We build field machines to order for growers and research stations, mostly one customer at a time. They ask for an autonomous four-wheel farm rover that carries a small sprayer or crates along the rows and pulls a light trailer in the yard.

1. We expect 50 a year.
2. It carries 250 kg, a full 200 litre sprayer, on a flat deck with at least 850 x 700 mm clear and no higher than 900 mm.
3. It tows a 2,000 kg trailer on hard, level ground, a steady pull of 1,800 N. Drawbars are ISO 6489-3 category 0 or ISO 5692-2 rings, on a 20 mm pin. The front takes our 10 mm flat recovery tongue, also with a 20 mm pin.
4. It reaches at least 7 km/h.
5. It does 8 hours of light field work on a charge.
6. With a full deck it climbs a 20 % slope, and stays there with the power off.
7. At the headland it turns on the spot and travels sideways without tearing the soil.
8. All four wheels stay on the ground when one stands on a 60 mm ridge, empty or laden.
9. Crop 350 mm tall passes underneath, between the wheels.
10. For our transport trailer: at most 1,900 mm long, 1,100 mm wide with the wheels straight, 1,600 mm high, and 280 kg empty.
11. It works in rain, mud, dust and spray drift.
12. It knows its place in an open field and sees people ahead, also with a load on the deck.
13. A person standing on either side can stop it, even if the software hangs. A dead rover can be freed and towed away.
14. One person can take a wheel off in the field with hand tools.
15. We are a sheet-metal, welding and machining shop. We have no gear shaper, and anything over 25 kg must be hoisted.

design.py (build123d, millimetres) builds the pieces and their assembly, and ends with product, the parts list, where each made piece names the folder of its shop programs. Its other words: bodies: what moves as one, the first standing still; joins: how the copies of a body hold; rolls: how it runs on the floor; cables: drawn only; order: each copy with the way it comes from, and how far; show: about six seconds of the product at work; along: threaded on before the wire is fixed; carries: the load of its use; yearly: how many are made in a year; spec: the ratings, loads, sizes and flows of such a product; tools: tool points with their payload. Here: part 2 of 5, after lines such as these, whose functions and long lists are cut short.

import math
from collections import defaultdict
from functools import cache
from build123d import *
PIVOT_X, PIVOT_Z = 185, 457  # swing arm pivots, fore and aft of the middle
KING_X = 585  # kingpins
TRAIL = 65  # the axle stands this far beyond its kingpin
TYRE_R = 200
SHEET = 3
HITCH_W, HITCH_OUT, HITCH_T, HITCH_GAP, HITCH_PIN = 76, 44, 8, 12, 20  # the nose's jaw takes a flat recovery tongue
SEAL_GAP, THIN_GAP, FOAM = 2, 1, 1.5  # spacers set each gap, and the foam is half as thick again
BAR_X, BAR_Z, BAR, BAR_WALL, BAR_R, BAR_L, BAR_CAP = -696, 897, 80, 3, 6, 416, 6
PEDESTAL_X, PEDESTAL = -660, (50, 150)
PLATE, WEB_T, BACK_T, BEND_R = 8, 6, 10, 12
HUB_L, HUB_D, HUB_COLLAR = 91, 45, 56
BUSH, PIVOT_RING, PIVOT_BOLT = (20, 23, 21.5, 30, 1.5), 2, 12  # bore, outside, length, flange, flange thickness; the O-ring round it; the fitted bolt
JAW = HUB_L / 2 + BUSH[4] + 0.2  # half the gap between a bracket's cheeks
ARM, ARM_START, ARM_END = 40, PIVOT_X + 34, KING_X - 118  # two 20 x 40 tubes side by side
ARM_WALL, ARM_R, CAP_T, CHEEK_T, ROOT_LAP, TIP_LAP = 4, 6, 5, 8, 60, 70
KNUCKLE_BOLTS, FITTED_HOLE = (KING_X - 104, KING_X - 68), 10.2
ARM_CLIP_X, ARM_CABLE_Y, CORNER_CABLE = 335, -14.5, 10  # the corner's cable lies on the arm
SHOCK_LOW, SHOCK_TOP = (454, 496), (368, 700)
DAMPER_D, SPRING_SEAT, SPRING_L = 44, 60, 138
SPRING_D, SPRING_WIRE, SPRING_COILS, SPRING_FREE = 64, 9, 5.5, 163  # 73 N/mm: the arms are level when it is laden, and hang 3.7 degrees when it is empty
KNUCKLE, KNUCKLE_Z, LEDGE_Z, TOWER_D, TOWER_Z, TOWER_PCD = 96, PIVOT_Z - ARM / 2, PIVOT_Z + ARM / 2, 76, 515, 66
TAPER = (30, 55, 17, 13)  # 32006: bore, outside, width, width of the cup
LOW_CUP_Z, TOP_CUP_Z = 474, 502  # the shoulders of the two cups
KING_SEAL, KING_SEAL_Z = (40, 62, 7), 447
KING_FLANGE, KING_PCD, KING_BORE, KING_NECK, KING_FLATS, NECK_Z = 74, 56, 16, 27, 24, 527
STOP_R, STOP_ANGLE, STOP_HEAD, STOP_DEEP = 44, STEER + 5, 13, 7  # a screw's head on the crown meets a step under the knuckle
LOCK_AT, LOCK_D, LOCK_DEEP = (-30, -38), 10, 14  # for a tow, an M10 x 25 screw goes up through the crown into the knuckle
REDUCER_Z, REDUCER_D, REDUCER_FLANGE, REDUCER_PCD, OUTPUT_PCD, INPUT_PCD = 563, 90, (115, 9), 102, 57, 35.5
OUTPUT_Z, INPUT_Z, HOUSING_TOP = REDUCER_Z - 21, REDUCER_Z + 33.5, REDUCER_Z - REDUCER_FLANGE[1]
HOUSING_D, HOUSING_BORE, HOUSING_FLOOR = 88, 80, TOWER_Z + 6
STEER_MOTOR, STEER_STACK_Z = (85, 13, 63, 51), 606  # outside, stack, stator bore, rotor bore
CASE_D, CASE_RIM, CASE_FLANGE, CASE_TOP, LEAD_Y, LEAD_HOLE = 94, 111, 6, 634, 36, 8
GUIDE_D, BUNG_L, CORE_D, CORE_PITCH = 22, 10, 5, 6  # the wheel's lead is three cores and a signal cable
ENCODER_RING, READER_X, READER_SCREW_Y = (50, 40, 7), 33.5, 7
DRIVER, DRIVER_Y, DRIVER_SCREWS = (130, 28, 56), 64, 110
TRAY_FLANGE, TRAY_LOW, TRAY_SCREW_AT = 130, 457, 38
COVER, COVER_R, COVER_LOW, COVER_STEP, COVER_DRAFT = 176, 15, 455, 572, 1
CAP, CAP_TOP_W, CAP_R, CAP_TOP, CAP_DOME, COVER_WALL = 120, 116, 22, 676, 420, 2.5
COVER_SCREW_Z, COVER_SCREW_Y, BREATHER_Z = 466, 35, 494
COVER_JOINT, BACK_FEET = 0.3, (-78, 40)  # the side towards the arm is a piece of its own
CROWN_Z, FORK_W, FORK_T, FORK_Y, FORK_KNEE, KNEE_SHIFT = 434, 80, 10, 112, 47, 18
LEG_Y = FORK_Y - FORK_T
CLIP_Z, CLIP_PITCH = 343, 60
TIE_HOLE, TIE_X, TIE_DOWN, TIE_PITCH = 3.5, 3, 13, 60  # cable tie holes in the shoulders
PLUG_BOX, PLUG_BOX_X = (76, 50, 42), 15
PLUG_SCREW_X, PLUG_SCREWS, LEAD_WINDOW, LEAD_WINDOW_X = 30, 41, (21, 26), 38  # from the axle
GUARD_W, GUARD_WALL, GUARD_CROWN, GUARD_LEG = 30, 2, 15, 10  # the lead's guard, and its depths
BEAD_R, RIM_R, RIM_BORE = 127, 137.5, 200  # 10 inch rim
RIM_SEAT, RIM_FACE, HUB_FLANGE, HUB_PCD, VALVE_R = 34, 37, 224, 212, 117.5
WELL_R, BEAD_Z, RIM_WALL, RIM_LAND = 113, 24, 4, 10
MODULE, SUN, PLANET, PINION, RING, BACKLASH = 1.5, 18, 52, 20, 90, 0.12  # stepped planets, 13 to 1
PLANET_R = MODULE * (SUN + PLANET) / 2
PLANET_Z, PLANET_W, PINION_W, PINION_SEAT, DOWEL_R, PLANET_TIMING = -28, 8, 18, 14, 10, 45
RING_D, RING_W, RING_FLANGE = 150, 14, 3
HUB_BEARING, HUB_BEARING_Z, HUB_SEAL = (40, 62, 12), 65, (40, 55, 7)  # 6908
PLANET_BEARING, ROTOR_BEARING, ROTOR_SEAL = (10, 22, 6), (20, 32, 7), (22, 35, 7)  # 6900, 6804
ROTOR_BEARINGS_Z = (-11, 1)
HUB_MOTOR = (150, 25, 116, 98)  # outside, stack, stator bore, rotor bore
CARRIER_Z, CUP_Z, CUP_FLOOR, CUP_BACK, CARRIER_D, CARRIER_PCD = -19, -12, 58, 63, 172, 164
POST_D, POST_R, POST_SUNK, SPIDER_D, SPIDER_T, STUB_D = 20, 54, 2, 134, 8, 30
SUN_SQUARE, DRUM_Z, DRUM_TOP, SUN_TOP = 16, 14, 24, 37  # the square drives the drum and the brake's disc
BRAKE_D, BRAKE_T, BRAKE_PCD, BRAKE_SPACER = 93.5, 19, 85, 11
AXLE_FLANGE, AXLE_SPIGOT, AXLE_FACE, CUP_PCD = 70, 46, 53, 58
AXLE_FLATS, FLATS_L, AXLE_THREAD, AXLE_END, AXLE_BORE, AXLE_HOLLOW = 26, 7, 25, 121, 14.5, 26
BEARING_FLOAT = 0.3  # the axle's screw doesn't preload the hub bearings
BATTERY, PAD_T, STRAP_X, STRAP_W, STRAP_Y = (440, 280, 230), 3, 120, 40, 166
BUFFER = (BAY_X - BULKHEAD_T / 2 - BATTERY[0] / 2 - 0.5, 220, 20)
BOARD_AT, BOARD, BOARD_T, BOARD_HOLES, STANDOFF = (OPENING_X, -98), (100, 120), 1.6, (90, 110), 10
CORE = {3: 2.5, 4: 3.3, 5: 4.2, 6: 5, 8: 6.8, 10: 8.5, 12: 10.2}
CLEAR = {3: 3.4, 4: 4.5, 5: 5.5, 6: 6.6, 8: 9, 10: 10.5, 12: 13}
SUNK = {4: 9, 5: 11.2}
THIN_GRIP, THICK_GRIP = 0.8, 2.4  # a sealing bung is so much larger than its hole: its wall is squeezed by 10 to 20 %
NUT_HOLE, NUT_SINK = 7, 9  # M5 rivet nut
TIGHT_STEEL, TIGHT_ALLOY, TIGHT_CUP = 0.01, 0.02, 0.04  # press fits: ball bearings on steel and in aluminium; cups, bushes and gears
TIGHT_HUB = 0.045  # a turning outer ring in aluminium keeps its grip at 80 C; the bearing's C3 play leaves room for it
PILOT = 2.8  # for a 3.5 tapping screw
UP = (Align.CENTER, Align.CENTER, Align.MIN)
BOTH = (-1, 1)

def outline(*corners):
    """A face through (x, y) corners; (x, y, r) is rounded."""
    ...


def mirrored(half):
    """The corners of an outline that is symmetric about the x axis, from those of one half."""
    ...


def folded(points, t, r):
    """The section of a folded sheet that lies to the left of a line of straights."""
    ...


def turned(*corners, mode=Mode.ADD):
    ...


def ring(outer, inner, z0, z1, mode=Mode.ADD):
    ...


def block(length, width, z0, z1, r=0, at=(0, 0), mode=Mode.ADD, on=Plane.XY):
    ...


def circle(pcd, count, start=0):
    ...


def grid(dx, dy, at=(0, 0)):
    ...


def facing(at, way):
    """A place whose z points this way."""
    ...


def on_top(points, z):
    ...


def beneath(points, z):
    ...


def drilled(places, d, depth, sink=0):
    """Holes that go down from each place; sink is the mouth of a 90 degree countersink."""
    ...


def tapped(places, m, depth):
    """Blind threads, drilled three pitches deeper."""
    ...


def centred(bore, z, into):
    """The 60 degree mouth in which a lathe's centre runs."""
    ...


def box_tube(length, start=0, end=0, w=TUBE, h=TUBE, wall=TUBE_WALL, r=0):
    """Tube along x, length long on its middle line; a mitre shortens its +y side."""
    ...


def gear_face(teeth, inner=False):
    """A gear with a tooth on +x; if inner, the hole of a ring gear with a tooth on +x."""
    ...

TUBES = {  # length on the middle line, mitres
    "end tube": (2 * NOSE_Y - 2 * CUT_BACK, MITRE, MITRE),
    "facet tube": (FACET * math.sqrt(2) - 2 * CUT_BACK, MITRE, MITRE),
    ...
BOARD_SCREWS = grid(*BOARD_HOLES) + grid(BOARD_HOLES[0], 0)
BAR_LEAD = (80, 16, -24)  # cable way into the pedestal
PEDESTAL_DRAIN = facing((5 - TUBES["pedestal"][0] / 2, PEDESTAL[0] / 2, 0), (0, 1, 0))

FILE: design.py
@cache
def make_pedestal():
    with BuildPart() as post:
        box_tube(*TUBES["pedestal"])
        drilled([PEDESTAL_DRAIN], 6, BAR_WALL)
    return post.part


@cache
def make_pedestal_plate():
    with BuildPart() as plate:
        block(*PEDESTAL, 0, SHEET, 4)
        block(BAR_LEAD[1], BAR_LEAD[0], 0, SHEET, 6, (BAR_X - BAR_LEAD[2] - PEDESTAL_X, 0), Mode.SUBTRACT)
    return plate.part


# ======== Inside the hull
@cache
def make_battery_strap():
    top, side = PAD_T + BATTERY[2] + SHEET, BATTERY[1] / 2 + SHEET + 4
    with BuildPart() as strap:
        half = [(STRAP_Y + 12, SHEET), (side, SHEET), (side, top)]
        extrude(Plane.YZ * folded([*half, *[(-y, z) for y, z in reversed(half)]], SHEET, SHEET), STRAP_W / 2, both=True)
        drilled(on_top(grid(0, 2 * STRAP_Y), SHEET), CLEAR[5], SHEET)
    return strap.part


@cache
def make_battery_pad():
    with BuildPart() as pad:
        block(60, BATTERY[1], 0, FOAM * PAD_T, 10)
    return pad.part


@cache
def make_battery_buffer():
    with BuildPart() as buffer:
        block(*BUFFER[:2], 0, BUFFER[2], 2)
    return buffer.part


@cache
def make_control_board():
    with BuildPart() as board:
        block(*BOARD, 0, BOARD_T)
        drilled(on_top(BOARD_SCREWS, BOARD_T), 3.2, BOARD_T)
    return board.part


# ======== Swing arm: a steel weldment
ARM_MID = (ARM_START + ARM_END) / 2
ARM_NUT = [(ARM_CLIP_X - ARM_MID, 0)]  # up in one tube for the cable's clip, down in the other as a drain


@cache
def make_arm_tube():
    with BuildPart() as tube:
        box_tube(*TUBES["arm tube"])
        drilled(on_top(ARM_NUT, ARM / 2), NUT_HOLE, ARM_WALL + 1, NUT_SINK)
    return tube.part


@cache
def make_arm_cap():
    with BuildPart() as cap:
        block(ARM, ARM, 0, CAP_T)
    return cap.part


HUB_SEAT, CHEEK_Y = HUB_D / 2 + 0.04, ARM / 2 + CHEEK_T  # pressed through both root cheeks, between its collar and a circlip
HUB_CLIP, ROTOR_CLIP = (42.5, 1.75, 4.7, 6.7), (19, 1.2, 2.6, 4)  # DIN 471: groove, thickness, width, lugs
HUB_END = HUB_D / 2 - 0.05
PIVOT_OUT = [(HUB_END - 1, HUB_L / 2), (HUB_END, HUB_L / 2 - 1), (HUB_END, CHEEK_Y + 1), (HUB_SEAT, CHEEK_Y - 1), (HUB_SEAT, -CHEEK_Y), (HUB_COLLAR / 2, -CHEEK_Y)]
PIVOT_COLLAR = [(HUB_END - 1, -HUB_L / 2), (HUB_END, 1 - HUB_L / 2), (HUB_END, -CHEEK_Y - 4), (HUB_COLLAR / 2, -CHEEK_Y - 4)]
PIVOT_IN = [(BUSH[1] / 2 + 0.5, HUB_L / 2), (BUSH[1] / 2, HUB_L / 2 - 0.5)]
PIN_END, PIN_BORE = [(BUSH[0] / 2 - 0.515, JAW), (BUSH[0] / 2 - 0.015, JAW - 0.5)], PIVOT_BOLT


@cache
def make_pivot_hub():
    with BuildPart() as hub:
        turned(*PIVOT_OUT, *reversed(PIVOT_COLLAR), *[(r, -z) for r, z in PIVOT_IN], *reversed(PIVOT_IN))
        ring(HUB_COLLAR, HUB_CLIP[0], CHEEK_Y, CHEEK_Y + HUB_CLIP[1] + 0.1, Mode.SUBTRACT)
    return hub.part


@cache
def make_pivot_pin():
    with BuildPart() as pin:
        turned(*mirrored([*reversed(PIN_END), *centred(PIN_BORE, JAW, -1)]))
    return pin.part


@cache
def make_root_cheek():
    r, end = HUB_COLLAR / 2 + 4, ARM_START + ROOT_LAP - PIVOT_X
    with BuildPart() as cheek:
        extrude(outline(*mirrored([(end, ARM / 2, 4), (r + 42, ARM / 2, 40), (r, r, 40), (-r, r, r - 1)])), CHEEK_T)
        drilled([Pos(0, 0, CHEEK_T)], HUB_D, CHEEK_T)
    return cheek.part


TIP_HOLES = [(0, SHOCK_LOW[1] - PIVOT_Z), *[(x - SHOCK_LOW[0], 0) for x in KNUCKLE_BOLTS]]


@cache
def make_tip_cheek():
    """Takes the knuckle and the coil-over; origin under its eye. The two are welded against a gauge block, and drilled together."""
    a, b, eye = ARM_END - TIP_LAP - SHOCK_LOW[0], KNUCKLE_BOLTS[1] + 14 - SHOCK_LOW[0], SHOCK_LOW[1] - PIVOT_Z
    with BuildPart() as cheek:
        extrude(outline((a, -ARM / 2, 10), (b, -ARM / 2, 4), (b, ARM / 2 - 0.5, 4), (34, ARM / 2 - 0.5, 25), (0, eye + 21, 13), (-34, ARM / 2, 25), (a, ARM / 2, 10)), CHEEK_T)
        drilled(on_top(TIP_HOLES, CHEEK_T), FITTED_HOLE, CHEEK_T)
    return cheek.part


@cache
def make_spring():
    with BuildPart() as spring:
        ring(SPRING_D, SPRING_D - 2 * SPRING_WIRE, 0, SPRING_L)
    return spring.part


# ======== Steering head: z is the height above the ground, -x points along the arm
TRAY_SCREWS, TOWER_SCREWS = grid(2 * TRAY_SCREW_AT, 2 * TRAY_SCREW_AT), circle(TOWER_PCD, 6, 30)
READER_SCREWS = grid(0, 2 * READER_SCREW_Y, (READER_X, 0))
DRIVER_HOLES, BACK_SCREWS = grid(DRIVER_SCREWS, 2 * DRIVER_Y), grid(0, 2 * BACK_FEET[1], (BACK_FEET[0], 0))
TRAY_Z, TRAY_OUT = LEDGE_Z + SHEET, COVER / 2 - COVER_WALL
TAIL_W = ARM - 0.1
KNUCKLE_EDGE = mirrored([(KNUCKLE / 2, KNUCKLE / 2, 16), (-KNUCKLE / 2, KNUCKLE / 2, 16), (-KNUCKLE / 2, TAIL_W / 2, 7), (ARM_END - KING_X + 1, TAIL_W / 2, 2)])
KNUCKLE_HOLES = [facing((x - KING_X, ARM / 2, PIVOT_Z), (0, 1, 0)) for x in KNUCKLE_BOLTS]
STOP_STEP = STOP_R * math.cos(math.radians(STOP_ANGLE)) - STOP_HEAD / 2  # the y of the step
STOP_WAY = (KNUCKLE + 16, KNUCKLE - 24, STOP_HEAD / 2, (4, STOP_STEP + KNUCKLE / 2 - 12))  # where the head sweeps: length, width, corner, middle
CUP_SEAT = TAPER[1] - TIGHT_CUP
CASE_SCREWS, OUTPUT_SCREWS, INPUT_SCREWS, CROWN_SCREWS = circle(REDUCER_PCD, 12), circle(OUTPUT_PCD, 12), circle(INPUT_PCD, 6), circle(KING_PCD, 6)


def cover_screws(out):
    return [*[facing((0, s * out, COVER_SCREW_Z), (0, s, 0)) for s in BOTH], *[facing((out, s * COVER_SCREW_Y, COVER_SCREW_Z), (1, 0, 0)) for s in BOTH]]


@cache
def make_knuckle():
    seat = CUP_SEAT / 2
    with BuildPart() as knuckle:
        extrude(Plane.XY.offset(KNUCKLE_Z) * outline(*KNUCKLE_EDGE), ARM)
        ring(TOWER_D - 0.04, 0, LEDGE_Z, TOWER_Z)
        turned((0, KNUCKLE_Z), (KING_FLANGE / 2 + 1.5, KNUCKLE_Z), (KING_FLANGE / 2 + 1.5, KING_SEAL_Z), (KING_SEAL[1] / 2 + 0.5, KING_SEAL_Z), (KING_SEAL[1] / 2, KING_SEAL_Z + 0.5), (KING_SEAL[1] / 2, KING_SEAL_Z + 8), (seat + 0.5, KING_SEAL_Z + 8), (seat, KING_SEAL_Z + 8.5),
               (seat, LOW_CUP_Z), (seat - 3.5, LOW_CUP_Z), (seat - 3.5, TOP_CUP_Z), (seat, TOP_CUP_Z), (seat, TOWER_Z - 0.5), (seat + 0.5, TOWER_Z), (0, TOWER_Z), mode=Mode.SUBTRACT)
        block(*STOP_WAY[:2], KNUCKLE_Z, KNUCKLE_Z + STOP_DEEP, *STOP_WAY[2:], Mode.SUBTRACT)
        drilled(beneath([LOCK_AT], KNUCKLE_Z), CLEAR[LOCK_D], LOCK_DEEP)
        drilled(KNUCKLE_HOLES, FITTED_HOLE, ARM)
        tapped(on_top(TRAY_SCREWS, LEDGE_Z) + on_top(TOWER_SCREWS, TOWER_Z), 5, 15)
    return knuckle.part


CONE_Z, KING_TOP = LOW_CUP_Z - TAPER[2], OUTPUT_Z - 2
KING_THREAD = TOP_CUP_Z + TAPER[2] - 2
KING_SHANK = [(KING_FLATS / 2 - 0.5, KING_TOP), (KING_NECK / 2, KING_TOP - 1.5), (KING_NECK / 2, NECK_Z), (14, NECK_Z), (15, NECK_Z - 1), (15, KING_THREAD - 1), (TAPER[0] / 2, CONE_Z),
              (KING_SEAL[0] / 2 - 0.7, CONE_Z), (KING_SEAL[0] / 2, CONE_Z - 2), (KING_SEAL[0] / 2, CROWN_Z + 11), (KING_FLANGE / 2 - 0.5, CROWN_Z + 11), (KING_FLANGE / 2, CROWN_Z + 10.5)]
KING_FOOT = [(KING_FLANGE / 2, CROWN_Z), (14.9, CROWN_Z), (14.9, CROWN_Z - 4.5), (14.4, CROWN_Z - 5)]


@cache
def make_kingpin():
    with BuildPart() as pin:
        turned(*reversed(centred(KING_BORE, KING_TOP, -1)), *KING_SHANK, *KING_FOOT, (KING_BORE / 2 + 2, CROWN_Z - 5), (KING_BORE / 2, CROWN_Z - 3))  # M30 x 1.5 under the neck
        with Locations((0, 0, NECK_Z)):
            with PolarLocations((KING_FLATS - 0.02) / 2 + 2, 6, 30):  # the hexagon that the dog drives
                Box(4, KING_NECK, KING_TOP - NECK_Z, align=UP, mode=Mode.SUBTRACT)
        drilled(beneath(CROWN_SCREWS, CROWN_Z), 8, 11)
    return pin.part


DOG_LOW, DOG_FLANGE, DOG_D = NECK_Z + 1, OUTPUT_Z - 6.5, 68
DOG_OUT = [(ENCODER_RING[1] / 2 - 0.52, DOG_LOW), (ENCODER_RING[1] / 2 - 0.02, DOG_LOW + 0.5), (ENCODER_RING[1] / 2 - 0.02, DOG_FLANGE), (DOG_D / 2, DOG_FLANGE)]
DOG_RECESS = [(18.5, OUTPUT_Z), (18.5, KING_TOP)]  # clears the reducer's hollow shaft


@cache
def make_drive_dog():
    """Bolted under the reducer; it carries the encoder's ring."""
    with BuildPart() as dog:
        turned((0, DOG_LOW), *DOG_OUT, (DOG_D / 2, OUTPUT_Z), *DOG_RECESS, (0, KING_TOP))
        hexagon(KING_FLATS, DOG_LOW, KING_TOP, Mode.SUBTRACT)
        drilled(beneath(OUTPUT_SCREWS, DOG_FLANGE), CLEAR[4], OUTPUT_Z - DOG_FLANGE, SUNK[4])
    return dog.part


HOUSING_LOW, HOUSING_STEP, READER_Z = TOWER_Z - 4, OUTPUT_Z + 0.5, DOG_LOW + 2
HOUSING_OUT = [(HOUSING_D / 2, HOUSING_LOW), (HOUSING_D / 2, HOUSING_TOP - 19), (HOUSING_D / 2 + 3, HOUSING_TOP - 16), (CASE_RIM / 2, HOUSING_TOP - 16)]
HOUSING_IN = [(REDUCER_D / 2 + 0.515, HOUSING_TOP), (REDUCER_D / 2 + 0.015, HOUSING_TOP - 0.5), (REDUCER_D / 2 + 0.015, HOUSING_STEP), (HOUSING_BORE / 2, HOUSING_STEP), (HOUSING_BORE / 2, HOUSING_FLOOR), (TAPER[1] / 2 + 0.5, HOUSING_FLOOR)]
HOUSING_SKIRT = [(TOWER_D / 2 + 0.5, HOUSING_LOW), (TOWER_D / 2, HOUSING_LOW + 0.5), (TOWER_D / 2, TOWER_Z), (TAPER[1] / 2 + 0.5, TOWER_Z)]
READER_LEAD = facing((HOUSING_D / 2, 0, READER_Z), (1, 0, 0))


@cache
def make_reducer_housing():
    """Centres the reducer on the knuckle's tower, and closes the room of the kingpin's bearings."""
    with BuildPart() as housing:
        turned(*HOUSING_OUT, (CASE_RIM / 2, HOUSING_TOP), *HOUSING_IN, *reversed(HOUSING_SKIRT))
        tapped(on_top(CASE_SCREWS, HOUSING_TOP), 4, 11.5)
        drilled(on_top(TOWER_SCREWS, HOUSING_FLOOR), CLEAR[5], HOUSING_FLOOR - TOWER_Z)
        drilled(on_top(READER_SCREWS, HOUSING_FLOOR), 3, HOUSING_FLOOR - TOWER_Z)
        drilled([READER_LEAD], LEAD_HOLE, 5)
    return housing.part


CASE_ROOF, STATOR_SEAT = CASE_TOP - 4, STEER_MOTOR[0] / 2 + 0.025
CASE_IN = [(REDUCER_D / 2 + 0.515, REDUCER_Z), (REDUCER_D / 2 + 0.015, REDUCER_Z + 0.5), (REDUCER_D / 2 + 0.015, REDUCER_Z + 28.5), (STATOR_SEAT + 0.5, REDUCER_Z + 28.5), (STATOR_SEAT, REDUCER_Z + 29),
           (STATOR_SEAT, STEER_STACK_Z + STEER_MOTOR[1]), (STATOR_SEAT - 1.2, STEER_STACK_Z + STEER_MOTOR[1]), (STATOR_SEAT - 1.2, CASE_ROOF), (GUIDE_D / 2 + 0.1, CASE_ROOF)]
CASE_OUT = [(CASE_D / 2 - 4, CASE_TOP), (CASE_D / 2 - 2, CASE_TOP - 2), (CASE_D / 2 - 2, REDUCER_Z + 34), (CASE_D / 2, REDUCER_Z + 32), (CASE_D / 2, REDUCER_Z + CASE_FLANGE), (CASE_RIM / 2, REDUCER_Z + CASE_FLANGE)]


@cache
def make_motor_case():
    with BuildPart() as case:
        turned(*CASE_IN, (GUIDE_D / 2 + 0.1, CASE_TOP), *CASE_OUT, (CASE_RIM / 2, REDUCER_Z))
        drilled(beneath(CASE_SCREWS, REDUCER_Z), CLEAR[4], CASE_FLANGE)
        drilled([Pos(0, LEAD_Y, CASE_TOP)], LEAD_HOLE, CASE_TOP - CASE_ROOF)
    return case.part


SLEEVE_LOW, SLEEVE_TOP, SLEEVE_WEB = INPUT_Z - 4, STEER_STACK_Z + STEER_MOTOR[1] + 2, INPUT_Z + 4
SLEEVE_OUT = [(STEER_MOTOR[3] / 2 - 0.515, SLEEVE_TOP), (STEER_MOTOR[3] / 2 - 0.015, SLEEVE_TOP - 0.5), (STEER_MOTOR[3] / 2 - 0.015, STEER_STACK_Z - 2), (27, STEER_STACK_Z - 2), (27, SLEEVE_LOW)]
SLEEVE_IN, SLEEVE_REGISTER = [(23.5, SLEEVE_TOP), (23.5, SLEEVE_WEB), (14.5, SLEEVE_WEB)], [(21.02, SLEEVE_LOW), (21.02, INPUT_Z), (14.5, INPUT_Z)]


@cache
def make_rotor_sleeve():
    with BuildPart() as sleeve:
        turned(*SLEEVE_OUT, *SLEEVE_REGISTER, *reversed(SLEEVE_IN))
        drilled(on_top(INPUT_SCREWS, SLEEVE_WEB), CLEAR[3], 4)
    return sleeve.part


GUIDE_TOP = CASE_TOP + 2.5


@cache
def make_cable_guide():
    """Keeps the wheel's lead off the spinning bore."""
    r, bore = GUIDE_D / 2, KING_BORE / 2
    with BuildPart() as guide:
        turned((bore, KING_TOP + 0.6), (r, KING_TOP + 0.6), (r, CASE_TOP), (r + 6, CASE_TOP), (r + 6, GUIDE_TOP), (bore + 1, GUIDE_TOP), (bore, GUIDE_TOP - 1))
    return guide.part


@cache
def make_head_tray():
    flat = TRAY_OUT - 2 * SHEET
    with BuildPart() as tray:
        extrude(Plane.XY.offset(LEDGE_Z) * outline(*mirrored([(flat, flat, 8), (1 - TRAY_OUT, flat, 10)])), SHEET)
        lip = Plane.YZ * folded([(TRAY_OUT, TRAY_LOW), (TRAY_OUT, TRAY_Z), (flat - 5, TRAY_Z)], SHEET, SHEET)
        for turn in (0, 180, -90):
            extrude(Rot(0, 0, turn) * lip, TRAY_FLANGE / 2, both=True)
        drilled([Pos(0, 0, TRAY_Z)], TOWER_D + 0.6, SHEET)
        drilled(on_top(TRAY_SCREWS, TRAY_Z), CLEAR[5], SHEET)
        drilled(on_top(DRIVER_HOLES + BACK_SCREWS, TRAY_Z), CLEAR[4], SHEET)
        drilled(cover_screws(TRAY_OUT), PILOT, SHEET)
    return tray.part


def cover_out(z):
    """From the middle to the cover's side, which leans in for its mould and seats on the tray's lips."""
    return COVER / 2 + (TRAY_Z - 2 * SHEET - z) * math.tan(math.radians(COVER_DRAFT))


COVER_HOLES, BREATHER = cover_screws(cover_out(COVER_SCREW_Z - 3)), facing((cover_out(BREATHER_Z - 3), 0, BREATHER_Z), (1, 0, 0))


@cache
def cover_body(wall):
    """The two steps of the cover, less a wall."""
    square = lambda w, r, z: Plane.XY.offset(z) * outline(*mirrored([(w / 2 - wall, w / 2 - wall, r - wall), (wall - w / 2, w / 2 - wall, r - wall)]))
    with BuildPart() as cap:
        loft([square(CAP, CAP_R, COVER_STEP - 6), square(CAP_TOP_W, CAP_R, CAP_TOP)])
        with Locations((0, 0, CAP_TOP - CAP_DOME - 0.5)):
            Sphere(CAP_DOME - wall, rotation=(90, 0, 0), mode=Mode.INTERSECT)
        fillet(cap.faces().filter_by(GeomType.SPHERE)[0].edges(), 4.5 - wall)
    with BuildPart() as body:
        extrude(square(2 * cover_out(COVER_LOW), COVER_R, COVER_LOW), COVER_STEP - wall - COVER_LOW, taper=COVER_DRAFT)
        fillet(body.faces().sort_by(Axis.Z)[-1].edges(), 4.5 - wall)
        add(cap.part)
        fillet(body.faces().filter_by(Plane.XY).sort_by(Axis.Z)[1].inner_wires()[0].edges(), 1.5 + wall)
    return body.part


def cover_shell(joint, mode):
    """The cover's wall, parted where the corners on the arm's side begin."""
    add(cover_body(0))
    add(cover_body(COVER_WALL), mode=Mode.SUBTRACT)
    low, high, side = COVER_R - COVER / 2 + 1 + joint, CAP_R - CAP / 2 + 3 + joint, CAP / 2 + 6 + joint
    extrude(Plane.XY.offset(COVER_LOW - 1) * outline(*mirrored([(high, side), (low, side), (low, COVER), (-COVER, COVER)])), CAP_TOP - COVER_LOW + 2, taper=COVER_DRAFT, mode=mode)


@cache
def moulded_cover():
    with BuildPart() as cover:
        cover_shell(0, Mode.SUBTRACT)
    return cover.part


@cache
def make_head_cover():
    """Slides off away from the arm, on the standing rover."""
    with BuildPart() as cover:
        add(moulded_cover())
        drilled(COVER_HOLES, 4, COVER_WALL + 1)
        drilled([BREATHER], 5, COVER_WALL + 1)
    return cover.part


@cache
def make_cover_back():
    half = CHEEK_Y + 1
    cable_way = [(ARM_CABLE_Y + 7, LEDGE_Z + 6, 2), (ARM_CABLE_Y + 7, LEDGE_Z + 17, 5), (ARM_CABLE_Y - 7, LEDGE_Z + 17, 5), (ARM_CABLE_Y - 7, LEDGE_Z + 6, 2), (-half, LEDGE_Z + 6, 3)]
    with BuildPart() as back:
        cover_shell(-COVER_JOINT, Mode.INTERSECT)
        extrude(Plane.YZ.offset(5 - COVER / 2) * outline((-half, COVER_LOW - 1), (half, COVER_LOW - 1), (half, LEDGE_Z + 6, 3), *cable_way), -20, mode=Mode.SUBTRACT)
        for x, y in BACK_SCREWS:
            block(13, 10, TRAY_Z, TRAY_Z + 14, at=(x - 1.5, y))
        drilled(beneath(BACK_SCREWS, TRAY_Z), PILOT, 12)
    return back.part


# ======== Fork: origin on the kingpin, in the crown's top face
FORK_SET = (BEND_R + FORK_T) * math.tan(math.radians(22.5))  # from a bend's corner to its ends
LEG_L = CROWN_Z - TYRE_R - FORK_KNEE - FORK_SET
CLIP_X = TRAIL - (TRAIL - KNEE_SHIFT) * (CLIP_Z - TYRE_R) / LEG_L
PLUG_HOLES, STOP_SCREW = grid(0, PLUG_SCREWS, (PLUG_SCREW_X, 0)), Pos(0, STOP_R, 0)
LOCK_SCREW = Pos(*LOCK_AT, 0)


def fork_holes(hand):
    """(places, diameter) that are drilled after bending, and tapped if 4, 8 or 10; the inner leg lies on the side of hand."""
    leg = lambda side, points: [facing((TRAIL + x, side * FORK_Y, TYRE_R - CROWN_Z + up), (0, side, 0)) for up, x in points]
    clip = grid(0, CLIP_PITCH, (CLIP_Z - TYRE_R, CLIP_X - TRAIL))
    ties = [facing((x, s * (FORK_Y - FORK_KNEE + TIE_DOWN), -TIE_DOWN), (0, s, 1)) for x, _ in grid(TIE_PITCH, 0, (TIE_X, 0)) for s in BOTH]
    return [(ties, TIE_HOLE), (leg(-hand, [(0, 0)]), CLEAR[12]), (leg(hand, PLUG_HOLES), 4), (leg(hand, clip) + leg(-hand, clip), 4.1), ([STOP_SCREW], 8), ([LOCK_SCREW], LOCK_D)]


def fork(hand):
    half, slant = FORK_W / 2, math.atan2(TRAIL - KNEE_SHIFT, LEG_L)
    end = half * math.cos(slant)
    crown, shoulder = FORK_Y - FORK_KNEE - FORK_SET, FORK_KNEE * math.sqrt(2) - 2 * FORK_SET
    across, along = end * math.cos(slant), end * math.sin(slant)
    with BuildSketch() as leg:
        Polygon((KNEE_SHIFT - half, 0), (KNEE_SHIFT + half, 0), (TRAIL + across, LEG_L - along), (TRAIL - across, LEG_L + along), align=None)
        with Locations((TRAIL, LEG_L)):
            Circle(end)
    flats = [(outline((-half, 0), (half, 0), (half, crown), (-half, crown)), crown, 0), (outline((-half, 0), (half, 0), (KNEE_SHIFT + half, shoulder), (KNEE_SHIFT - half, shoulder)), shoulder, KNEE_SHIFT), (leg.sketch, 0, 0)]
    with BuildPart() as fork:
        place = Location()
        for flat, length, shift in flats:
            extrude(place * flat, FORK_T, dir=-Plane(place).z_dir)
            if length:
                centre = place * Pos(0, length, -FORK_T - BEND_R)
                revolve(centre * (Plane.XZ * outline((shift - half, BEND_R), (shift + half, BEND_R), (shift + half, BEND_R + FORK_T), (shift - half, BEND_R + FORK_T))), Axis(centre.position, (-1, 0, 0)), 45)
                place = centre * Rot(-45, 0, 0) * Pos(0, 0, FORK_T + BEND_R)
        mirror(about=Plane.XZ)
        drilled([Location()], 30.2, FORK_T)
        drilled(on_top(CROWN_SCREWS, 0), CLEAR[8], FORK_T)
        for places, d in fork_holes(hand):
            drilled(places, d, FORK_T)
        inner = Plane(origin=(TRAIL, hand * LEG_Y, TYRE_R - CROWN_Z), x_dir=(0, 0, 1), z_dir=(0, hand, 0))
        with BuildSketch(inner):  # the drop-out holds the axle by its flats
            Circle(HUB_BEARING[0] / 2 + 0.2)
            Rectangle(FORK_W, AXLE_FLATS + 0.2, mode=Mode.INTERSECT)
            Polygon(*mirrored([(0, AXLE_FLATS / 2 + 0.1), (-24, AXLE_FLATS / 2 + 0.1), (-FORK_W / 2 - 4, AXLE_FLATS / 2 + 5)]), align=None)
        extrude(amount=FORK_T, mode=Mode.SUBTRACT)
        block(*LEAD_WINDOW, 0, FORK_T, 3, (LEAD_WINDOW_X, 0), Mode.SUBTRACT, inner)
    return fork.part


@cache
def make_left_fork():
    return fork(1)


@cache
def make_right_fork():
    return fork(-1)


PLUG_DEEP, NUT_ROOM = PLUG_BOX[2] - 3, 41
PLUG_POCKET = (50, 31, 7, (26 - PLUG_BOX_X, 0))  # beside the round room of the axle's nut: length, width, corner, middle


@cache
def make_plug_box():
    with BuildPart() as box:
        block(*PLUG_BOX[:2], 0, PLUG_BOX[2], 3)
        block(*PLUG_POCKET[:2], 0, PLUG_DEEP, *PLUG_POCKET[2:], Mode.SUBTRACT)
        drilled(beneath([(-PLUG_BOX_X, 0)], 0), NUT_ROOM, PLUG_DEEP)
        drilled(on_top([(x - PLUG_BOX_X, y) for x, y in PLUG_HOLES], PLUG_BOX[2]), CLEAR[4], PLUG_BOX[2])
    return box.part


@cache
def make_cable_saddle():  # takes the outer leg's two screws
    with BuildPart() as saddle:
        block(14, CLIP_PITCH + 10, 0, 12, 3)
        block(14, 14, 0, 9.5, mode=Mode.SUBTRACT)
        drilled(beneath(grid(0, CLIP_PITCH), 0), PILOT, 10)
    return saddle.part


CROWN_LOW, KNEE_IN = CROWN_Z - FORK_T, FORK_KNEE - FORK_T * (2 - math.sqrt(2))  # the fork's inner face, and the run of its shoulder
GUARD_LINE = [(0, CROWN_LOW - 7), (KNEE_SHIFT - 2, CROWN_LOW - 43), (TRAIL, TYRE_R + 66)]  # the lead's way down the inner leg, as (x, z)


def guard_body(wall, hand):
    """The guard less a wall; z is the height above the ground."""
    half, low, crown, leg = GUARD_W / 2 - wall, TYRE_R + 23 + wall, CROWN_LOW - GUARD_CROWN + wall, LEG_Y - GUARD_LEG + wall
    section = [(wall - GUARD_W / 2, CROWN_LOW), (LEG_Y - KNEE_IN, CROWN_LOW, BEND_R), (LEG_Y, CROWN_LOW - KNEE_IN, BEND_R), (LEG_Y, low), (leg, low), (leg, CROWN_LOW - 47 + wall / 2, 8), (54 + wall / 2, crown, 8), (wall - GUARD_W / 2, crown)]
    line = [(0, CROWN_Z), *GUARD_LINE, (TRAIL, TYRE_R)]
    with BuildPart() as body:
        extrude(Plane.YZ * outline(*[(hand * y, *more) for y, *more in section]), 2 * TRAIL, both=True)
        extrude(Plane.XZ * outline(*[(x - half, z) for x, z in line], *[(x + half, z) for x, z in reversed(line)]), FORK_Y, both=True, mode=Mode.INTERSECT)
    return body.part


def lead_guard(hand):  # a channel that closes the wheel's lead in against the fork
    leg = Plane(origin=(CLIP_X, hand * LEG_Y, CLIP_Z), x_dir=(1, 0, 0), z_dir=(0, -hand, 0))
    with BuildPart() as guard:
        add(guard_body(0, hand))
        block(CLIP_PITCH + 10, 14, 0, 12, 3, on=leg)
        add(guard_body(GUARD_WALL, hand), mode=Mode.SUBTRACT)
        block(2 * GUARD_W, 26, CROWN_LOW - 5, CROWN_LOW, at=(0, hand * 24), mode=Mode.SUBTRACT)  # passes the crown's screws
        drilled([leg.location * p for p in beneath(grid(CLIP_PITCH, 0), 0)], PILOT, 10)
    return guard.part


@cache
def make_left_guard():
    return lead_guard(1)


@cache
def make_right_guard():
    return lead_guard(-1)


# ======== Wheel with its geared hub motor: z along the axle, +x up
# Motor and brake run dry in a sealed can; the gears outside it are packed for life with 60 g of semi-fluid gear grease
HUB_SCREWS, CUP_SCREWS, CARRIER_SCREWS = circle(HUB_PCD, 6, 30), circle(CUP_PCD, 8, 22.5), circle(CARRIER_PCD, 3, 38) + circle(CARRIER_PCD, 3, 82)
PLANETS, POSTS, BRAKE_SCREWS = circle(2 * PLANET_R, 3), circle(2 * POST_R, 3, 60), circle(BRAKE_PCD, 3)
RIM_WELL = [(WELL_R, BEAD_Z - 6, 3), (BEAD_R, BEAD_Z), (BEAD_R, 36, 3), (RIM_R, 41)]
RIM_DISH = [(RIM_R, 46), (RIM_R - 2, 48), (128, 48), (122, RIM_FACE), (HUB_FLANGE / 2, RIM_FACE)]
RING_SEAT = RING_FLANGE - RIM_SEAT
RIM_HOLLOW = [(0, RIM_SEAT - RIM_LAND), (WELL_R - RIM_WALL, RIM_SEAT - RIM_LAND, 2), (WELL_R - RIM_WALL, RING_SEAT + RIM_LAND, 2), (0, RING_SEAT + RIM_LAND)]  # as cast, between the lands of the covers' screws


@cache
def make_rim():
    half = RIM_WELL + RIM_DISH
    with BuildPart() as rim:
        turned(*half, (HUB_FLANGE / 2, RIM_SEAT), (RIM_BORE / 2, RIM_SEAT), (RIM_BORE / 2, RING_SEAT), (HUB_FLANGE / 2, RING_SEAT), *mirrored(half)[len(half):])
        turned(*RIM_HOLLOW, mode=Mode.SUBTRACT)
        tapped(on_top(HUB_SCREWS, RIM_SEAT) + beneath(HUB_SCREWS, RING_SEAT), 5, RIM_LAND + 2)
        drilled([Pos(VALVE_R, 0, RIM_FACE)], 6, 10)  # the valve screws in
        drilled([Pos(VALVE_R, 0, RIM_FACE)], CORE[6], 22)
    return rim.part


COVER_FACE, BOSS_TOP = 70, HUB_BEARING_Z + HUB_BEARING[2] + 9
COVER_SEAT = (HUB_BEARING[1] - TIGHT_HUB) / 2
HUB_OUT = [(36, BOSS_TOP), (38, 79), (49, 79), (53, COVER_FACE), (92, COVER_FACE), (96, COVER_FACE - 4), (100, RIM_SEAT + 6), (HUB_FLANGE / 2 - 0.03, RIM_SEAT + 6)]
HUB_IN = [(96, RIM_SEAT), (91.5, HUB_BEARING_Z - 3), (88.5, HUB_BEARING_Z), (COVER_SEAT + 0.5, HUB_BEARING_Z), (COVER_SEAT, HUB_BEARING_Z + 0.5), (COVER_SEAT, BOSS_TOP - 9), (HUB_SEAL[1] / 2, BOSS_TOP - 9), (HUB_SEAL[1] / 2, BOSS_TOP)]


@cache
def make_hub_cover():
    with BuildPart() as cover:
        turned(*HUB_OUT, (HUB_FLANGE / 2 - 0.03, RIM_SEAT), *HUB_IN)
        drilled(on_top(HUB_SCREWS, RIM_SEAT + 6), CLEAR[5], 6)
    return cover.part


RING_Z, RING_EDGE = RING_SEAT - RING_W, HUB_FLANGE / 2 - 0.02
RING_OUT = [(RING_D / 2 - 1, RING_Z), (RING_D / 2, RING_Z + 1), (RING_D / 2, -RIM_SEAT), (RING_EDGE, -RIM_SEAT)]
RING_WINDOWS, RING_WINDOW = circle(172, 18), 18


@cache
def make_ring_gear():
    with BuildPart() as gear:
        turned((0, RING_Z), *RING_OUT, (RING_EDGE, RING_SEAT - 0.5), (RING_EDGE - 0.5, RING_SEAT), (0, RING_SEAT))
        extrude(Plane.XY.offset(RING_Z) * gear_face(RING, inner=True), RING_W, mode=Mode.SUBTRACT)
        drilled(on_top(HUB_SCREWS, RING_SEAT), CLEAR[5], RING_FLANGE)
        drilled(on_top(RING_WINDOWS, RING_SEAT), RING_WINDOW, RING_FLANGE)
    return gear.part


FLATS_END, THREAD_END, SOCKET_DEEP, SOCKET_TAP = LEG_Y + FLATS_L, FORK_Y - 0.7, 10, 12.5
AXLE_OUT = [(AXLE_THREAD / 2 - 1, AXLE_END), (AXLE_THREAD / 2, AXLE_END - 1), (AXLE_THREAD / 2, FLATS_END), (HUB_BEARING[0] / 2 - 0.7, FLATS_END), (HUB_BEARING[0] / 2, FLATS_END - 2), (HUB_BEARING[0] / 2, HUB_BEARING_Z),
            (AXLE_SPIGOT / 2 - 0.52, HUB_BEARING_Z), (AXLE_SPIGOT / 2 - 0.02, HUB_BEARING_Z - 0.5), (AXLE_SPIGOT / 2 - 0.02, CUP_FLOOR), (AXLE_FLANGE / 2, CUP_FLOOR)]
AXLE_IN = [(AXLE_HOLLOW / 2 + 3, AXLE_FACE), (AXLE_HOLLOW / 2, AXLE_FACE + 3), (AXLE_HOLLOW / 2, LEG_Y - 10), (AXLE_BORE / 2, LEG_Y - 4)]


@cache
def make_axle():
    with BuildPart() as axle:
        turned((AXLE_BORE / 2, AXLE_END), *AXLE_OUT, (AXLE_FLANGE / 2, AXLE_FACE), *AXLE_IN)  # M25 x 1.5 on its end
        for s in BOTH:
            block(AXLE_FLANGE, 10, LEG_Y, FLATS_END, at=(0, s * (AXLE_FLATS / 2 + 5)), mode=Mode.SUBTRACT)
        drilled([Pos(0, 0, AXLE_END)], 16, SOCKET_TAP)  # M16 x 1.5 for the socket
        drilled(on_top(CUP_SCREWS, CUP_FLOOR), 5, CUP_FLOOR - AXLE_FACE)
    return axle.part


PINION_Z = PLANET_Z - PINION_W
SPIDER_Z = PINION_Z - 1  # the face that looks at the gears
SPIDER_BACK, STUB_END, STUB_R = SPIDER_Z - SPIDER_T, 1 - LEG_Y, (STUB_D + TIGHT_CUP) / 2
SPACER_SEAT = [(HUB_BEARING[0] / 2 - 0.7, -LEG_Y), (HUB_BEARING[0] / 2, 2 - LEG_Y), (HUB_BEARING[0] / 2, BEARING_FLOAT - HUB_BEARING_Z), (AXLE_SPIGOT / 2, BEARING_FLOAT - HUB_BEARING_Z)]
SPIDER_OUT = [(STUB_R - 1, STUB_END), (STUB_R, STUB_END + 2), (STUB_R, SPIDER_BACK), (SPIDER_D / 2, SPIDER_BACK)]
PLANET_SEAT, PLANET_RELIEF = PLANET_BEARING[1] + 0.01, 19


@cache
def make_axle_sleeve():
    """The outer leg is screwed against it, and it against the carrier plate."""
    with BuildPart() as sleeve:
        turned((STUB_D / 2, -LEG_Y), *SPACER_SEAT, (AXLE_SPIGOT / 2, SPIDER_BACK), (STUB_D / 2, SPIDER_BACK))
    return sleeve.part


@cache
def make_carrier_plate():
    with BuildPart() as plate:
        turned((0, STUB_END), *SPIDER_OUT, (SPIDER_D / 2, SPIDER_Z), (0, SPIDER_Z))
        tapped(beneath([(0, 0)], STUB_END), 12, 30)
        drilled(on_top(PLANETS, SPIDER_Z), PLANET_SEAT, PLANET_BEARING[2] + 0.2)
        drilled(on_top(PLANETS, SPIDER_Z), PLANET_RELIEF, SPIDER_T)
        drilled(on_top(POSTS, SPIDER_Z), POST_D + 0.04, POST_SUNK)
        drilled(on_top(POSTS, SPIDER_Z), CLEAR[6], SPIDER_T)
    return plate.part


CUP_IN = [(HUB_MOTOR[0] / 2 + 0.525, CUP_Z), (HUB_MOTOR[0] / 2 + 0.025, CUP_Z + 0.5), (HUB_MOTOR[0] / 2 + 0.025, HUB_MOTOR[1]), (73.5, HUB_MOTOR[1]), (73.5, CUP_FLOOR - 2), (71.5, CUP_FLOOR), (AXLE_SPIGOT / 2, CUP_FLOOR), (AXLE_SPIGOT / 2, CUP_BACK)]
CUP_OUT = [(75, CUP_BACK), (78, CUP_BACK - 3), (78, CUP_Z + 10), (CARRIER_D / 2, CUP_Z + 10)]

@cache
def make_stator_cup():
    with BuildPart() as cup:
        turned(*CUP_IN, *CUP_OUT, (CARRIER_D / 2, CUP_Z))
        drilled(on_top(CUP_SCREWS, CUP_BACK), CLEAR[5], CUP_BACK - CUP_FLOOR, SUNK[5])
        drilled(on_top(BRAKE_SCREWS, CUP_BACK), CLEAR[4], CUP_BACK - CUP_FLOOR, SUNK[4])
        drilled(beneath(CARRIER_SCREWS, CUP_Z), 4, 10)
    return cup.part


POST_Z, CARRIER_TOP, BOSS_Z, ROTOR_SEAT = SPIDER_Z - POST_SUNK, CUP_Z + 2, ROTOR_BEARINGS_Z[1] + ROTOR_BEARING[2], (ROTOR_BEARING[1] - TIGHT_ALLOY) / 2
CARRIER_OUT = [(21, BOSS_Z), (21, CARRIER_TOP), (HUB_MOTOR[0] / 2 - 0.5, CARRIER_TOP), (HUB_MOTOR[0] / 2, CARRIER_TOP - 0.5), (HUB_MOTOR[0] / 2, CUP_Z), (CARRIER_D / 2, CUP_Z)]
CARRIER_UPPER = [(ROTOR_SEAT + 0.5, BOSS_Z), (ROTOR_SEAT, BOSS_Z - 0.5), (ROTOR_SEAT, ROTOR_BEARINGS_Z[1]), (14.5, ROTOR_BEARINGS_Z[1])]
CARRIER_LOWER = [(ROTOR_SEAL[1] / 2 + 0.5, CARRIER_Z), (ROTOR_SEAL[1] / 2, CARRIER_Z + 0.5), (ROTOR_SEAL[1] / 2, CARRIER_Z + ROTOR_SEAL[2]), (ROTOR_SEAT + 0.5, CARRIER_Z + ROTOR_SEAL[2]), (ROTOR_SEAT, CARRIER_Z + ROTOR_SEAL[2] + 0.5),
                 (ROTOR_SEAT, ROTOR_BEARINGS_Z[0] + ROTOR_BEARING[2]), (14.5, ROTOR_BEARINGS_Z[0] + ROTOR_BEARING[2])]


@cache
def make_carrier():
    """The wall between the can and the gears; the planets' seats in it are blind."""
    with BuildPart() as carrier:
        turned(*CARRIER_OUT, (CARRIER_D / 2, CARRIER_Z), *CARRIER_LOWER, *reversed(CARRIER_UPPER))
        with Locations(*on_top(POSTS, POST_Z)):
            Cylinder(POST_D / 2, CARRIER_Z - POST_Z, align=UP)
        tapped(beneath(POSTS, POST_Z), 6, 16)
        drilled(beneath(PLANETS, CARRIER_Z), PLANET_SEAT, PLANET_BEARING[2])
        drilled(beneath(PLANETS, CARRIER_Z), PLANET_RELIEF, PLANET_BEARING[2] + 0.7)
        drilled(beneath(CARRIER_SCREWS, CARRIER_Z), CLEAR[4], CUP_Z - CARRIER_Z)
    return carrier.part


SUN_Z, SUN_W, SUN_R = PLANET_Z - 1, PLANET_W + 1.5, ROTOR_BEARING[0] / 2
SUN_OUT = [(SUN_R - 2.5, SUN_TOP), (SUN_R, SUN_TOP - 2), (SUN_R, ROTOR_BEARINGS_Z[0]), (ROTOR_SEAL[0] / 2, ROTOR_BEARINGS_Z[0]), (ROTOR_SEAL[0] / 2, SUN_Z + SUN_W)]
CLIP_GROOVE = (BOSS_Z, BOSS_Z + ROTOR_CLIP[1] + 0.1)


@cache
def make_sun_shaft():
    with BuildPart() as shaft:
        extrude(Plane.XY.offset(SUN_Z) * gear_face(SUN), SUN_W)
        turned((0, SUN_TOP), *SUN_OUT, (0, SUN_Z + SUN_W))
        ring(ROTOR_SEAL[0], ROTOR_CLIP[0], *CLIP_GROOVE, Mode.SUBTRACT)
        with Locations((0, 0, DRUM_Z)):
            with PolarLocations((SUN_SQUARE - 0.04) / 2 + 2, 4):
                Box(4, 2 * SUN_R, SUN_TOP - DRUM_Z, align=UP, mode=Mode.SUBTRACT)
    return shaft.part


DRUM_LOW, DRUM_WINDOWS, DRUM_WINDOW = -5, circle(58, 6), 22
DRUM_OUT = [(HUB_MOTOR[3] / 2 - 0.515, DRUM_TOP), (HUB_MOTOR[3] / 2 - 0.015, DRUM_TOP - 0.5), (HUB_MOTOR[3] / 2 - 0.015, -2), (51, -2), (51, DRUM_LOW)]
DRUM_IN = [(45, DRUM_LOW), (45, DRUM_Z)]


@cache
def make_rotor_drum():
    with BuildPart() as drum:
        turned((0, DRUM_TOP), *DRUM_OUT, *DRUM_IN, (0, DRUM_Z))
        block(SUN_SQUARE, SUN_SQUARE, DRUM_Z, DRUM_TOP, 2, mode=Mode.SUBTRACT)
        drilled(on_top(DRUM_WINDOWS, DRUM_TOP), DRUM_WINDOW, DRUM_TOP - DRUM_Z)
    return drum.part


JOURNAL_R, SHOULDER_R, PINION_TOP = (PLANET_BEARING[0] + TIGHT_STEEL) / 2, (PINION_SEAT + TIGHT_CUP) / 2, CARRIER_Z + PLANET_BEARING[2]
PINION_LOW, DOWEL, DOWEL_DEEP = SPIDER_Z - PLANET_BEARING[2], (3, 12), 5
PINION_UPPER = [(JOURNAL_R - 0.5, PINION_TOP), (JOURNAL_R, PINION_TOP - 0.5), (JOURNAL_R, CARRIER_Z), (SHOULDER_R - 0.5, CARRIER_Z), (SHOULDER_R, CARRIER_Z - 1), (SHOULDER_R, PLANET_Z)]
PINION_LOWER = [(JOURNAL_R - 0.5, PINION_LOW), (JOURNAL_R, PINION_LOW + 0.5), (JOURNAL_R, SPIDER_Z), (PINION_SEAT / 2 - 0.5, SPIDER_Z), (PINION_SEAT / 2 - 0.5, PINION_Z)]
PLANET_WINDOWS, PLANET_WINDOW = circle(48, 6, 30), 17


@cache
def make_planet_pinion():
    """Meshes with the ring; the planet is pressed on it, and a spring pin under a tooth of each times the two."""
    with BuildPart() as pinion:
        extrude(Plane.XY.offset(PINION_Z) * gear_face(PINION), PINION_W)
        turned((0, PINION_TOP), *PINION_UPPER, *reversed(PINION_LOWER), (0, PINION_LOW))
        drilled([Pos(DOWEL_R, 0, PLANET_Z)], DOWEL[0], DOWEL_DEEP + 0.5)
    return pinion.part


@cache
def make_planet():
    with BuildPart() as planet:
        extrude(gear_face(PLANET), PLANET_W)
        drilled([Pos(0, 0, PLANET_W)], PINION_SEAT, PLANET_W)
        drilled([Pos(DOWEL_R, 0, PLANET_W)], DOWEL[0], PLANET_W)
        drilled(on_top(PLANET_WINDOWS, PLANET_W), PLANET_WINDOW, PLANET_W)
    return planet.part


# ======== Standard parts
def hexagon(flats, z0, z1, mode=Mode.ADD):
    extrude(Plane.XY.offset(z0) * outline(*circle(flats / math.cos(math.pi / 6), 6)), z1 - z0, mode=mode)


def shank(d, length):
    return [(d / 2, 0.1 * d - length), (0.4 * d, -length), (0, -length)]


@cache
def make_cap_screw(d, length):
    r = {3: 5.5, 4: 7, 5: 8.5, 6: 10, 8: 13, 10: 16, 12: 18}[d] / 2
    with BuildPart() as screw:
        turned((0, d), (0.9 * r, d), (r, 0.9 * d), (r, 0), (d / 2, 0), *shank(d, length))
        hexagon(0.8 * d, 0.45 * d, d, Mode.SUBTRACT)
    return screw.part


@cache
def make_button_screw(d, length):
    r, h = {3: 5.7, 5: 9.5, 6: 10.5, 8: 14}[d] / 2, 0.55 * d
    with BuildPart() as screw:
        turned((0, h), (0.45 * r, h), (0.8 * r, 0.6 * h), (r, 0.15 * h), (r, 0), (d / 2, 0), *shank(d, length))
        hexagon(0.6 * d, 0.2 * d, h, Mode.SUBTRACT)
    return screw.part


@cache
def make_sunk_screw(d, length):
    r = 1.12 * d
    with BuildPart() as screw:
        turned((0, 0), (r, 0), (d / 2, d / 2 - r), *shank(d, length))
        hexagon(0.6 * d, -0.45 * d, 0, Mode.SUBTRACT)
    return screw.part


@cache
def make_tapping_screw(length):
    with BuildPart() as screw:
        turned((0, 2.9), (2.25, 2.9), (3.3, 1.7), (3.3, 0), (1.75, 0), (1.75, 2.8 - length), (0.35, -length), (0, -length))
        block(3.4, 0.8, 1.4, 2.9, mode=Mode.SUBTRACT)
        block(0.8, 3.4, 1.4, 2.9, mode=Mode.SUBTRACT)
    return screw.part


@cache
def make_pivot_bolt():
    r, shoulder = PIVOT_BOLT / 2 - 0.015, 2 * (JAW + PLATE) - 0.4
    with BuildPart() as bolt:  # ISO 7379, M10
        turned((0, 8), (8.3, 8), (9, 7.3), (9, 0), (r, 0), (r, 0.4 - shoulder), (r - 0.4, -shoulder), (5, -shoulder), *shank(10, shoulder + 16))
        hexagon(6, 3, 8, Mode.SUBTRACT)
    return bolt.part


@cache
def make_spring_pin():
    (d, length), wall = DOWEL, 0.6
    with BuildPart() as pin:
        turned((d / 2 - wall, 0), (d / 2 - wall / 2, 0), (d / 2, wall), (d / 2, length - wall), (d / 2 - wall / 2, length), (d / 2 - wall, length))
        block(0.36, d, 0, length, at=(0, -d / 2), mode=Mode.SUBTRACT)
    return pin.part


@cache
def make_circlip(groove, thick, width, lug):
    inner, gap = groove / 2, 0.85 * lug
    with BuildPart() as clip:
        with BuildSketch():
            with Locations((0, 0.2 * width)):
                Circle(inner + 0.8 * width)
            with Locations((0, -0.6 * inner)):
                Rectangle(gap + 2 * lug, inner + lug, align=(Align.CENTER, Align.MAX))
            Circle(inner + lug, mode=Mode.INTERSECT)
            Circle(inner, mode=Mode.SUBTRACT)
            Rectangle(gap, inner + 2 * lug, align=(Align.CENTER, Align.MAX), mode=Mode.SUBTRACT)
            with PolarLocations(inner + lug / 2, 2, -90 - math.degrees(lug / (inner + lug / 2)), 2 * math.degrees(lug / (inner + lug / 2)), endpoint=True):
                Circle(1, mode=Mode.SUBTRACT)
        extrude(amount=thick)
    return clip.part


@cache
def make_o_ring(bore, cord):
    with BuildPart() as seal:
        Torus((bore + cord) / 2, cord / 2)
    return seal.part


CLEVIS_PIN_L, CLEVIS_PIN_HOLE = 80, 72


@cache
def make_clevis_pin():
    r = HITCH_PIN / 2
    with BuildPart() as pin:
        turned((0, 5), (13, 5), (15, 3), (15, 0), (r, 0), (r, 4 - CLEVIS_PIN_L), (r - 1.6, -CLEVIS_PIN_L), (0, -CLEVIS_PIN_L))
        drilled([facing((r, 0, -CLEVIS_PIN_HOLE), (1, 0, 0))], 5, HITCH_PIN)
    return pin.part


@cache
def make_r_clip():
    d, length = 4, 78
    grip, loop, bend, y = (HITCH_PIN + d) / 2 + 0.05, 2.4 * d, 2 * d, 3.2 * d
    x = math.sqrt((grip + bend) ** 2 - y**2)
    back = -x - math.sqrt((bend + loop) ** 2 - (y - loop) ** 2)
    f, g, tip = loop / (loop + bend), grip / (grip + bend), length + back - loop - d / 2
    with BuildPart() as clip:
        with BuildLine() as wire:
            Line((tip, 0), (back, 0))
            a = TangentArc((back, 0), (back + f * (-x - back), loop + f * (y - loop)), tangent=(-1, 0))
            b = TangentArc(a @ 1, (-g * x, g * y), tangent=a % 1)
            c = TangentArc(b @ 1, (g * x, g * y), tangent=b % 1)
            TangentArc(c @ 1, (x + 0.77 * bend, y - 0.64 * bend), tangent=c % 1)
        with BuildSketch(Plane((tip, 0, 0), z_dir=(-1, 0, 0))):
            Circle(d / 2)
        sweep(path=wire.line)
    return clip.part


@cache
def make_eye_bolt():
    with BuildPart() as bolt:  # DIN 580 M8
        turned((0, 6), (2.2, 6), (9.8, 2.7), (10, 2.7), (10, 0), (4, 0), *shank(8, 13))
        with Locations(Pos(0, 0, 18) * Rot(90, 0, 0)):
            Torus(14, 4)
    return bolt.part


@cache
def make_lock_nut(d):
    flats, hexed, high = {6: (10, 5.2, 7), 8: (13, 6.8, 9.2), 10: (16, 8.4, 11.4)}[d]
    with BuildPart() as nut:
        hexagon(flats, 0, hexed)
        turned((0, hexed), (0.47 * flats, hexed), (0.4 * flats, high), (0, high))
        drilled([Pos(0, 0, high)], d, high)
    return nut.part


@cache
def make_thin_nut(d, flats, high):
    with BuildPart() as nut:
        hexagon(flats, 0, high)
        drilled([Pos(0, 0, high)], d, high)
    return nut.part


@cache
def make_rivet_nut():
    with BuildPart() as nut:
        turned((2.8, 0), (NUT_SINK / 2, 0), (NUT_HOLE / 2, (NUT_HOLE - NUT_SINK) / 2), (NUT_HOLE / 2, -17), (0, -17), (0, -16), (2.5, -16), (2.5, -5), (2.8, -5))
    return nut.part


@cache
def make_sleeve(outer, inner, length):
    with BuildPart() as sleeve:
        ring(outer, inner, 0, length)
    return sleeve.part


@cache
def make_grommet(hole, bore, panel):
    with BuildPart() as grommet:
        ring(hole, bore, -panel, 0)
        ring(hole + 4, bore, 0, 2)
        ring(hole + 1.5, bore, -panel - 2, -panel)
    return grommet.part


@cache
def make_bung(hole, grip, panel, *leads):
    """A split sealing grommet that grips each lead."""
    with BuildPart() as bung:
        ring(hole + grip, 0, -panel, 0)
        ring(hole + grip + 3, 0, 0, 2)
        ring(hole + grip + 1.2, 0, -panel - 2, -panel)
        for x, d in leads:
            drilled([Pos(x, 0, 2)], d, panel + 4)
    return bung.part


P_CLIP_D = CORNER_CABLE  # diameter of the cable, pipe or hose that it holds
P_CLIP_W = 12  # width of the steel band
P_CLIP_T = 0.8  # thickness of the band
P_CLIP_LINER = 1.5  # thickness of the rubber under the band
P_CLIP_BEND = 1.5  # inner radius of the upper leg's bend
P_CLIP_HOLE = 5.3  # screw hole
P_CLIP_HX = 13.0  # from the bundle's axis to the screw
P_CLIP_END = 19.0  # from the bundle's axis to the legs' end
P_CLIP_RUN = 5.34  # straight rubber on the lower leg
P_CLIP_ARC = 285  # how far the rubber goes round the loop
P_CLIP_WIDE = 14.4  # width over the rubber
CLIP_MIDDLE, CLIP_LEGS = P_CLIP_D / 2 + P_CLIP_LINER + P_CLIP_T, 2 * P_CLIP_T + 0.2  # heights of the cable and of the screw's seat


@cache
def make_p_clip_band():
    r, b = P_CLIP_D / 2 + P_CLIP_LINER + P_CLIP_T / 2, P_CLIP_BEND + P_CLIP_T / 2  # to the middle of the band: the loop, the upper leg's bend
    zl, zu = r + P_CLIP_T / 2, 1.5 * P_CLIP_T + 0.2
    fall = math.asin((zl - zu - b) / (r + b))
    xb = (r + b) * math.cos(fall)
    deg = math.degrees(fall)
    with BuildPart() as band:
        with BuildLine(Plane.XZ) as path:
            Line((P_CLIP_END, P_CLIP_T / 2), (0, P_CLIP_T / 2))
            CenterArc((0, zl), r, -90, -270 - deg)
            CenterArc((xb, zu + b), b, 180 - deg, 90 + deg)
            Line((xb, zu), (P_CLIP_END, zu))
        with BuildSketch(Plane(origin=(P_CLIP_END, 0, P_CLIP_T / 2), x_dir=(0, 1, 0), z_dir=(-1, 0, 0))):
            Rectangle(P_CLIP_W, P_CLIP_T)
        sweep(path=path.line)
        with Locations((P_CLIP_HX, 0)):
            Cylinder(P_CLIP_HOLE / 2, 10, mode=Mode.SUBTRACT)
        fillet(band.edges().filter_by(Axis.Z).group_by(Axis.X)[-1], 0.4 * P_CLIP_W)  # the legs' rounded ends
    return band.part


@cache
def make_p_clip_liner():
    r = P_CLIP_D / 2 + P_CLIP_LINER  # the band's inside
    zl = r + P_CLIP_T
    with BuildPart() as liner:
        with BuildSketch(Plane.YZ) as channel:  # a channel that grips the band's edges
            with Locations((0, (P_CLIP_T + P_CLIP_LINER - 0.8) / 2)):
                Rectangle(P_CLIP_WIDE, P_CLIP_T + P_CLIP_LINER + 0.8)
            with Locations((0, P_CLIP_T / 2)):
                Rectangle(P_CLIP_W + 0.1, P_CLIP_T + 0.1, mode=Mode.SUBTRACT)
            with Locations((0, -0.5)):
                Rectangle(P_CLIP_W - 4, 1.2, mode=Mode.SUBTRACT)
        extrude(amount=P_CLIP_RUN)
        revolve(channel.sketch, axis=Axis((0, 0, zl), (0, 1, 0)), revolution_arc=P_CLIP_ARC)
        split(bisect_by=Plane.XY)  # the screw presses the lips flat on the face below
    return liner.part


@cache
def make_gland():
    with BuildPart() as gland:
        hexagon(19, 0, 3.5)
        turned((0, -8), (8, -8), (8, 0), (7.6, 0), (7.6, 5.5), (10.6, 5.5), (10.6, 19), (7.6, 25), (0, 25))
        drilled([Pos(0, 0, 25)], 10, 33)
    return gland.part


@cache
def make_inner_ring(bore, outside, width):
    with BuildPart() as inner:
        ring(bore + 0.32 * (outside - bore), bore, 0, width)
    return inner.part


@cache
def make_outer_ring(bore, outside, width):
    """With its balls and seals."""
    with BuildPart() as outer:
        ring(outside, bore + 0.72 * (outside - bore), 0, width)
        ring(outside, bore + 0.32 * (outside - bore) + 0.2, 0.3, width - 0.3)
    return outer.part


@cache
def make_taper_cup():
    with BuildPart() as cup:
        turned((22.1, 0), (TAPER[1] / 2 - 1, 0), (TAPER[1] / 2, 1), (TAPER[1] / 2, TAPER[3]), (25.8, TAPER[3]))
    return cup.part


@cache
def make_taper_cone():
    """With its rollers and cage."""
    with BuildPart() as cone:
        turned((TAPER[0] / 2, 0), (18, 0), (18, 1.5), (22.48, 1.5), (25.75, 13), (24.5, 15), (21, 15), (21, TAPER[2]), (TAPER[0] / 2 + 1, TAPER[2]), (TAPER[0] / 2, TAPER[2] - 1))
    return cone.part


@cache
def make_shaft_seal(bore, outside, width):
    """The dust lip is at z = 0."""
    r, out = bore / 2, outside / 2 + 0.1  # the rubber case is over size
    with BuildPart() as seal:
        turned((r, 0.3), (r + 1.5, 0), (out - 0.5, 0), (out, 0.7), (out, width), (out - 2, width), (out - 2, 2), (r + 2.5, 2), (r + 2.5, width - 0.5), (r + 1.5, width - 0.5), (r, 5), (r + 1.4, 2), (r, 0.7))
    return seal.part


@cache
def make_bush():
    bore, outside, length, flange, thick = BUSH
    with BuildPart() as bush:
        ring(outside + TIGHT_CUP, bore, thick - length, 0)
        ring(flange, bore, 0, thick)
    return bush.part


@cache
def make_slotted_nut(bore, outside, high):
    with BuildPart() as nut:
        ring(outside, bore, 0, high)
        with PolarLocations(outside / 2, 4):
            Box(4, 5, high, align=UP, mode=Mode.SUBTRACT)
    return nut.part


CORES = grid(CORE_PITCH, CORE_PITCH)


@cache
def make_kingpin_bung():
    with BuildPart() as bung:
        ring(KING_BORE + THIN_GRIP, 0, 0, BUNG_L)
        drilled(on_top(CORES, BUNG_L), CORE_D, BUNG_L)
    return bung.part
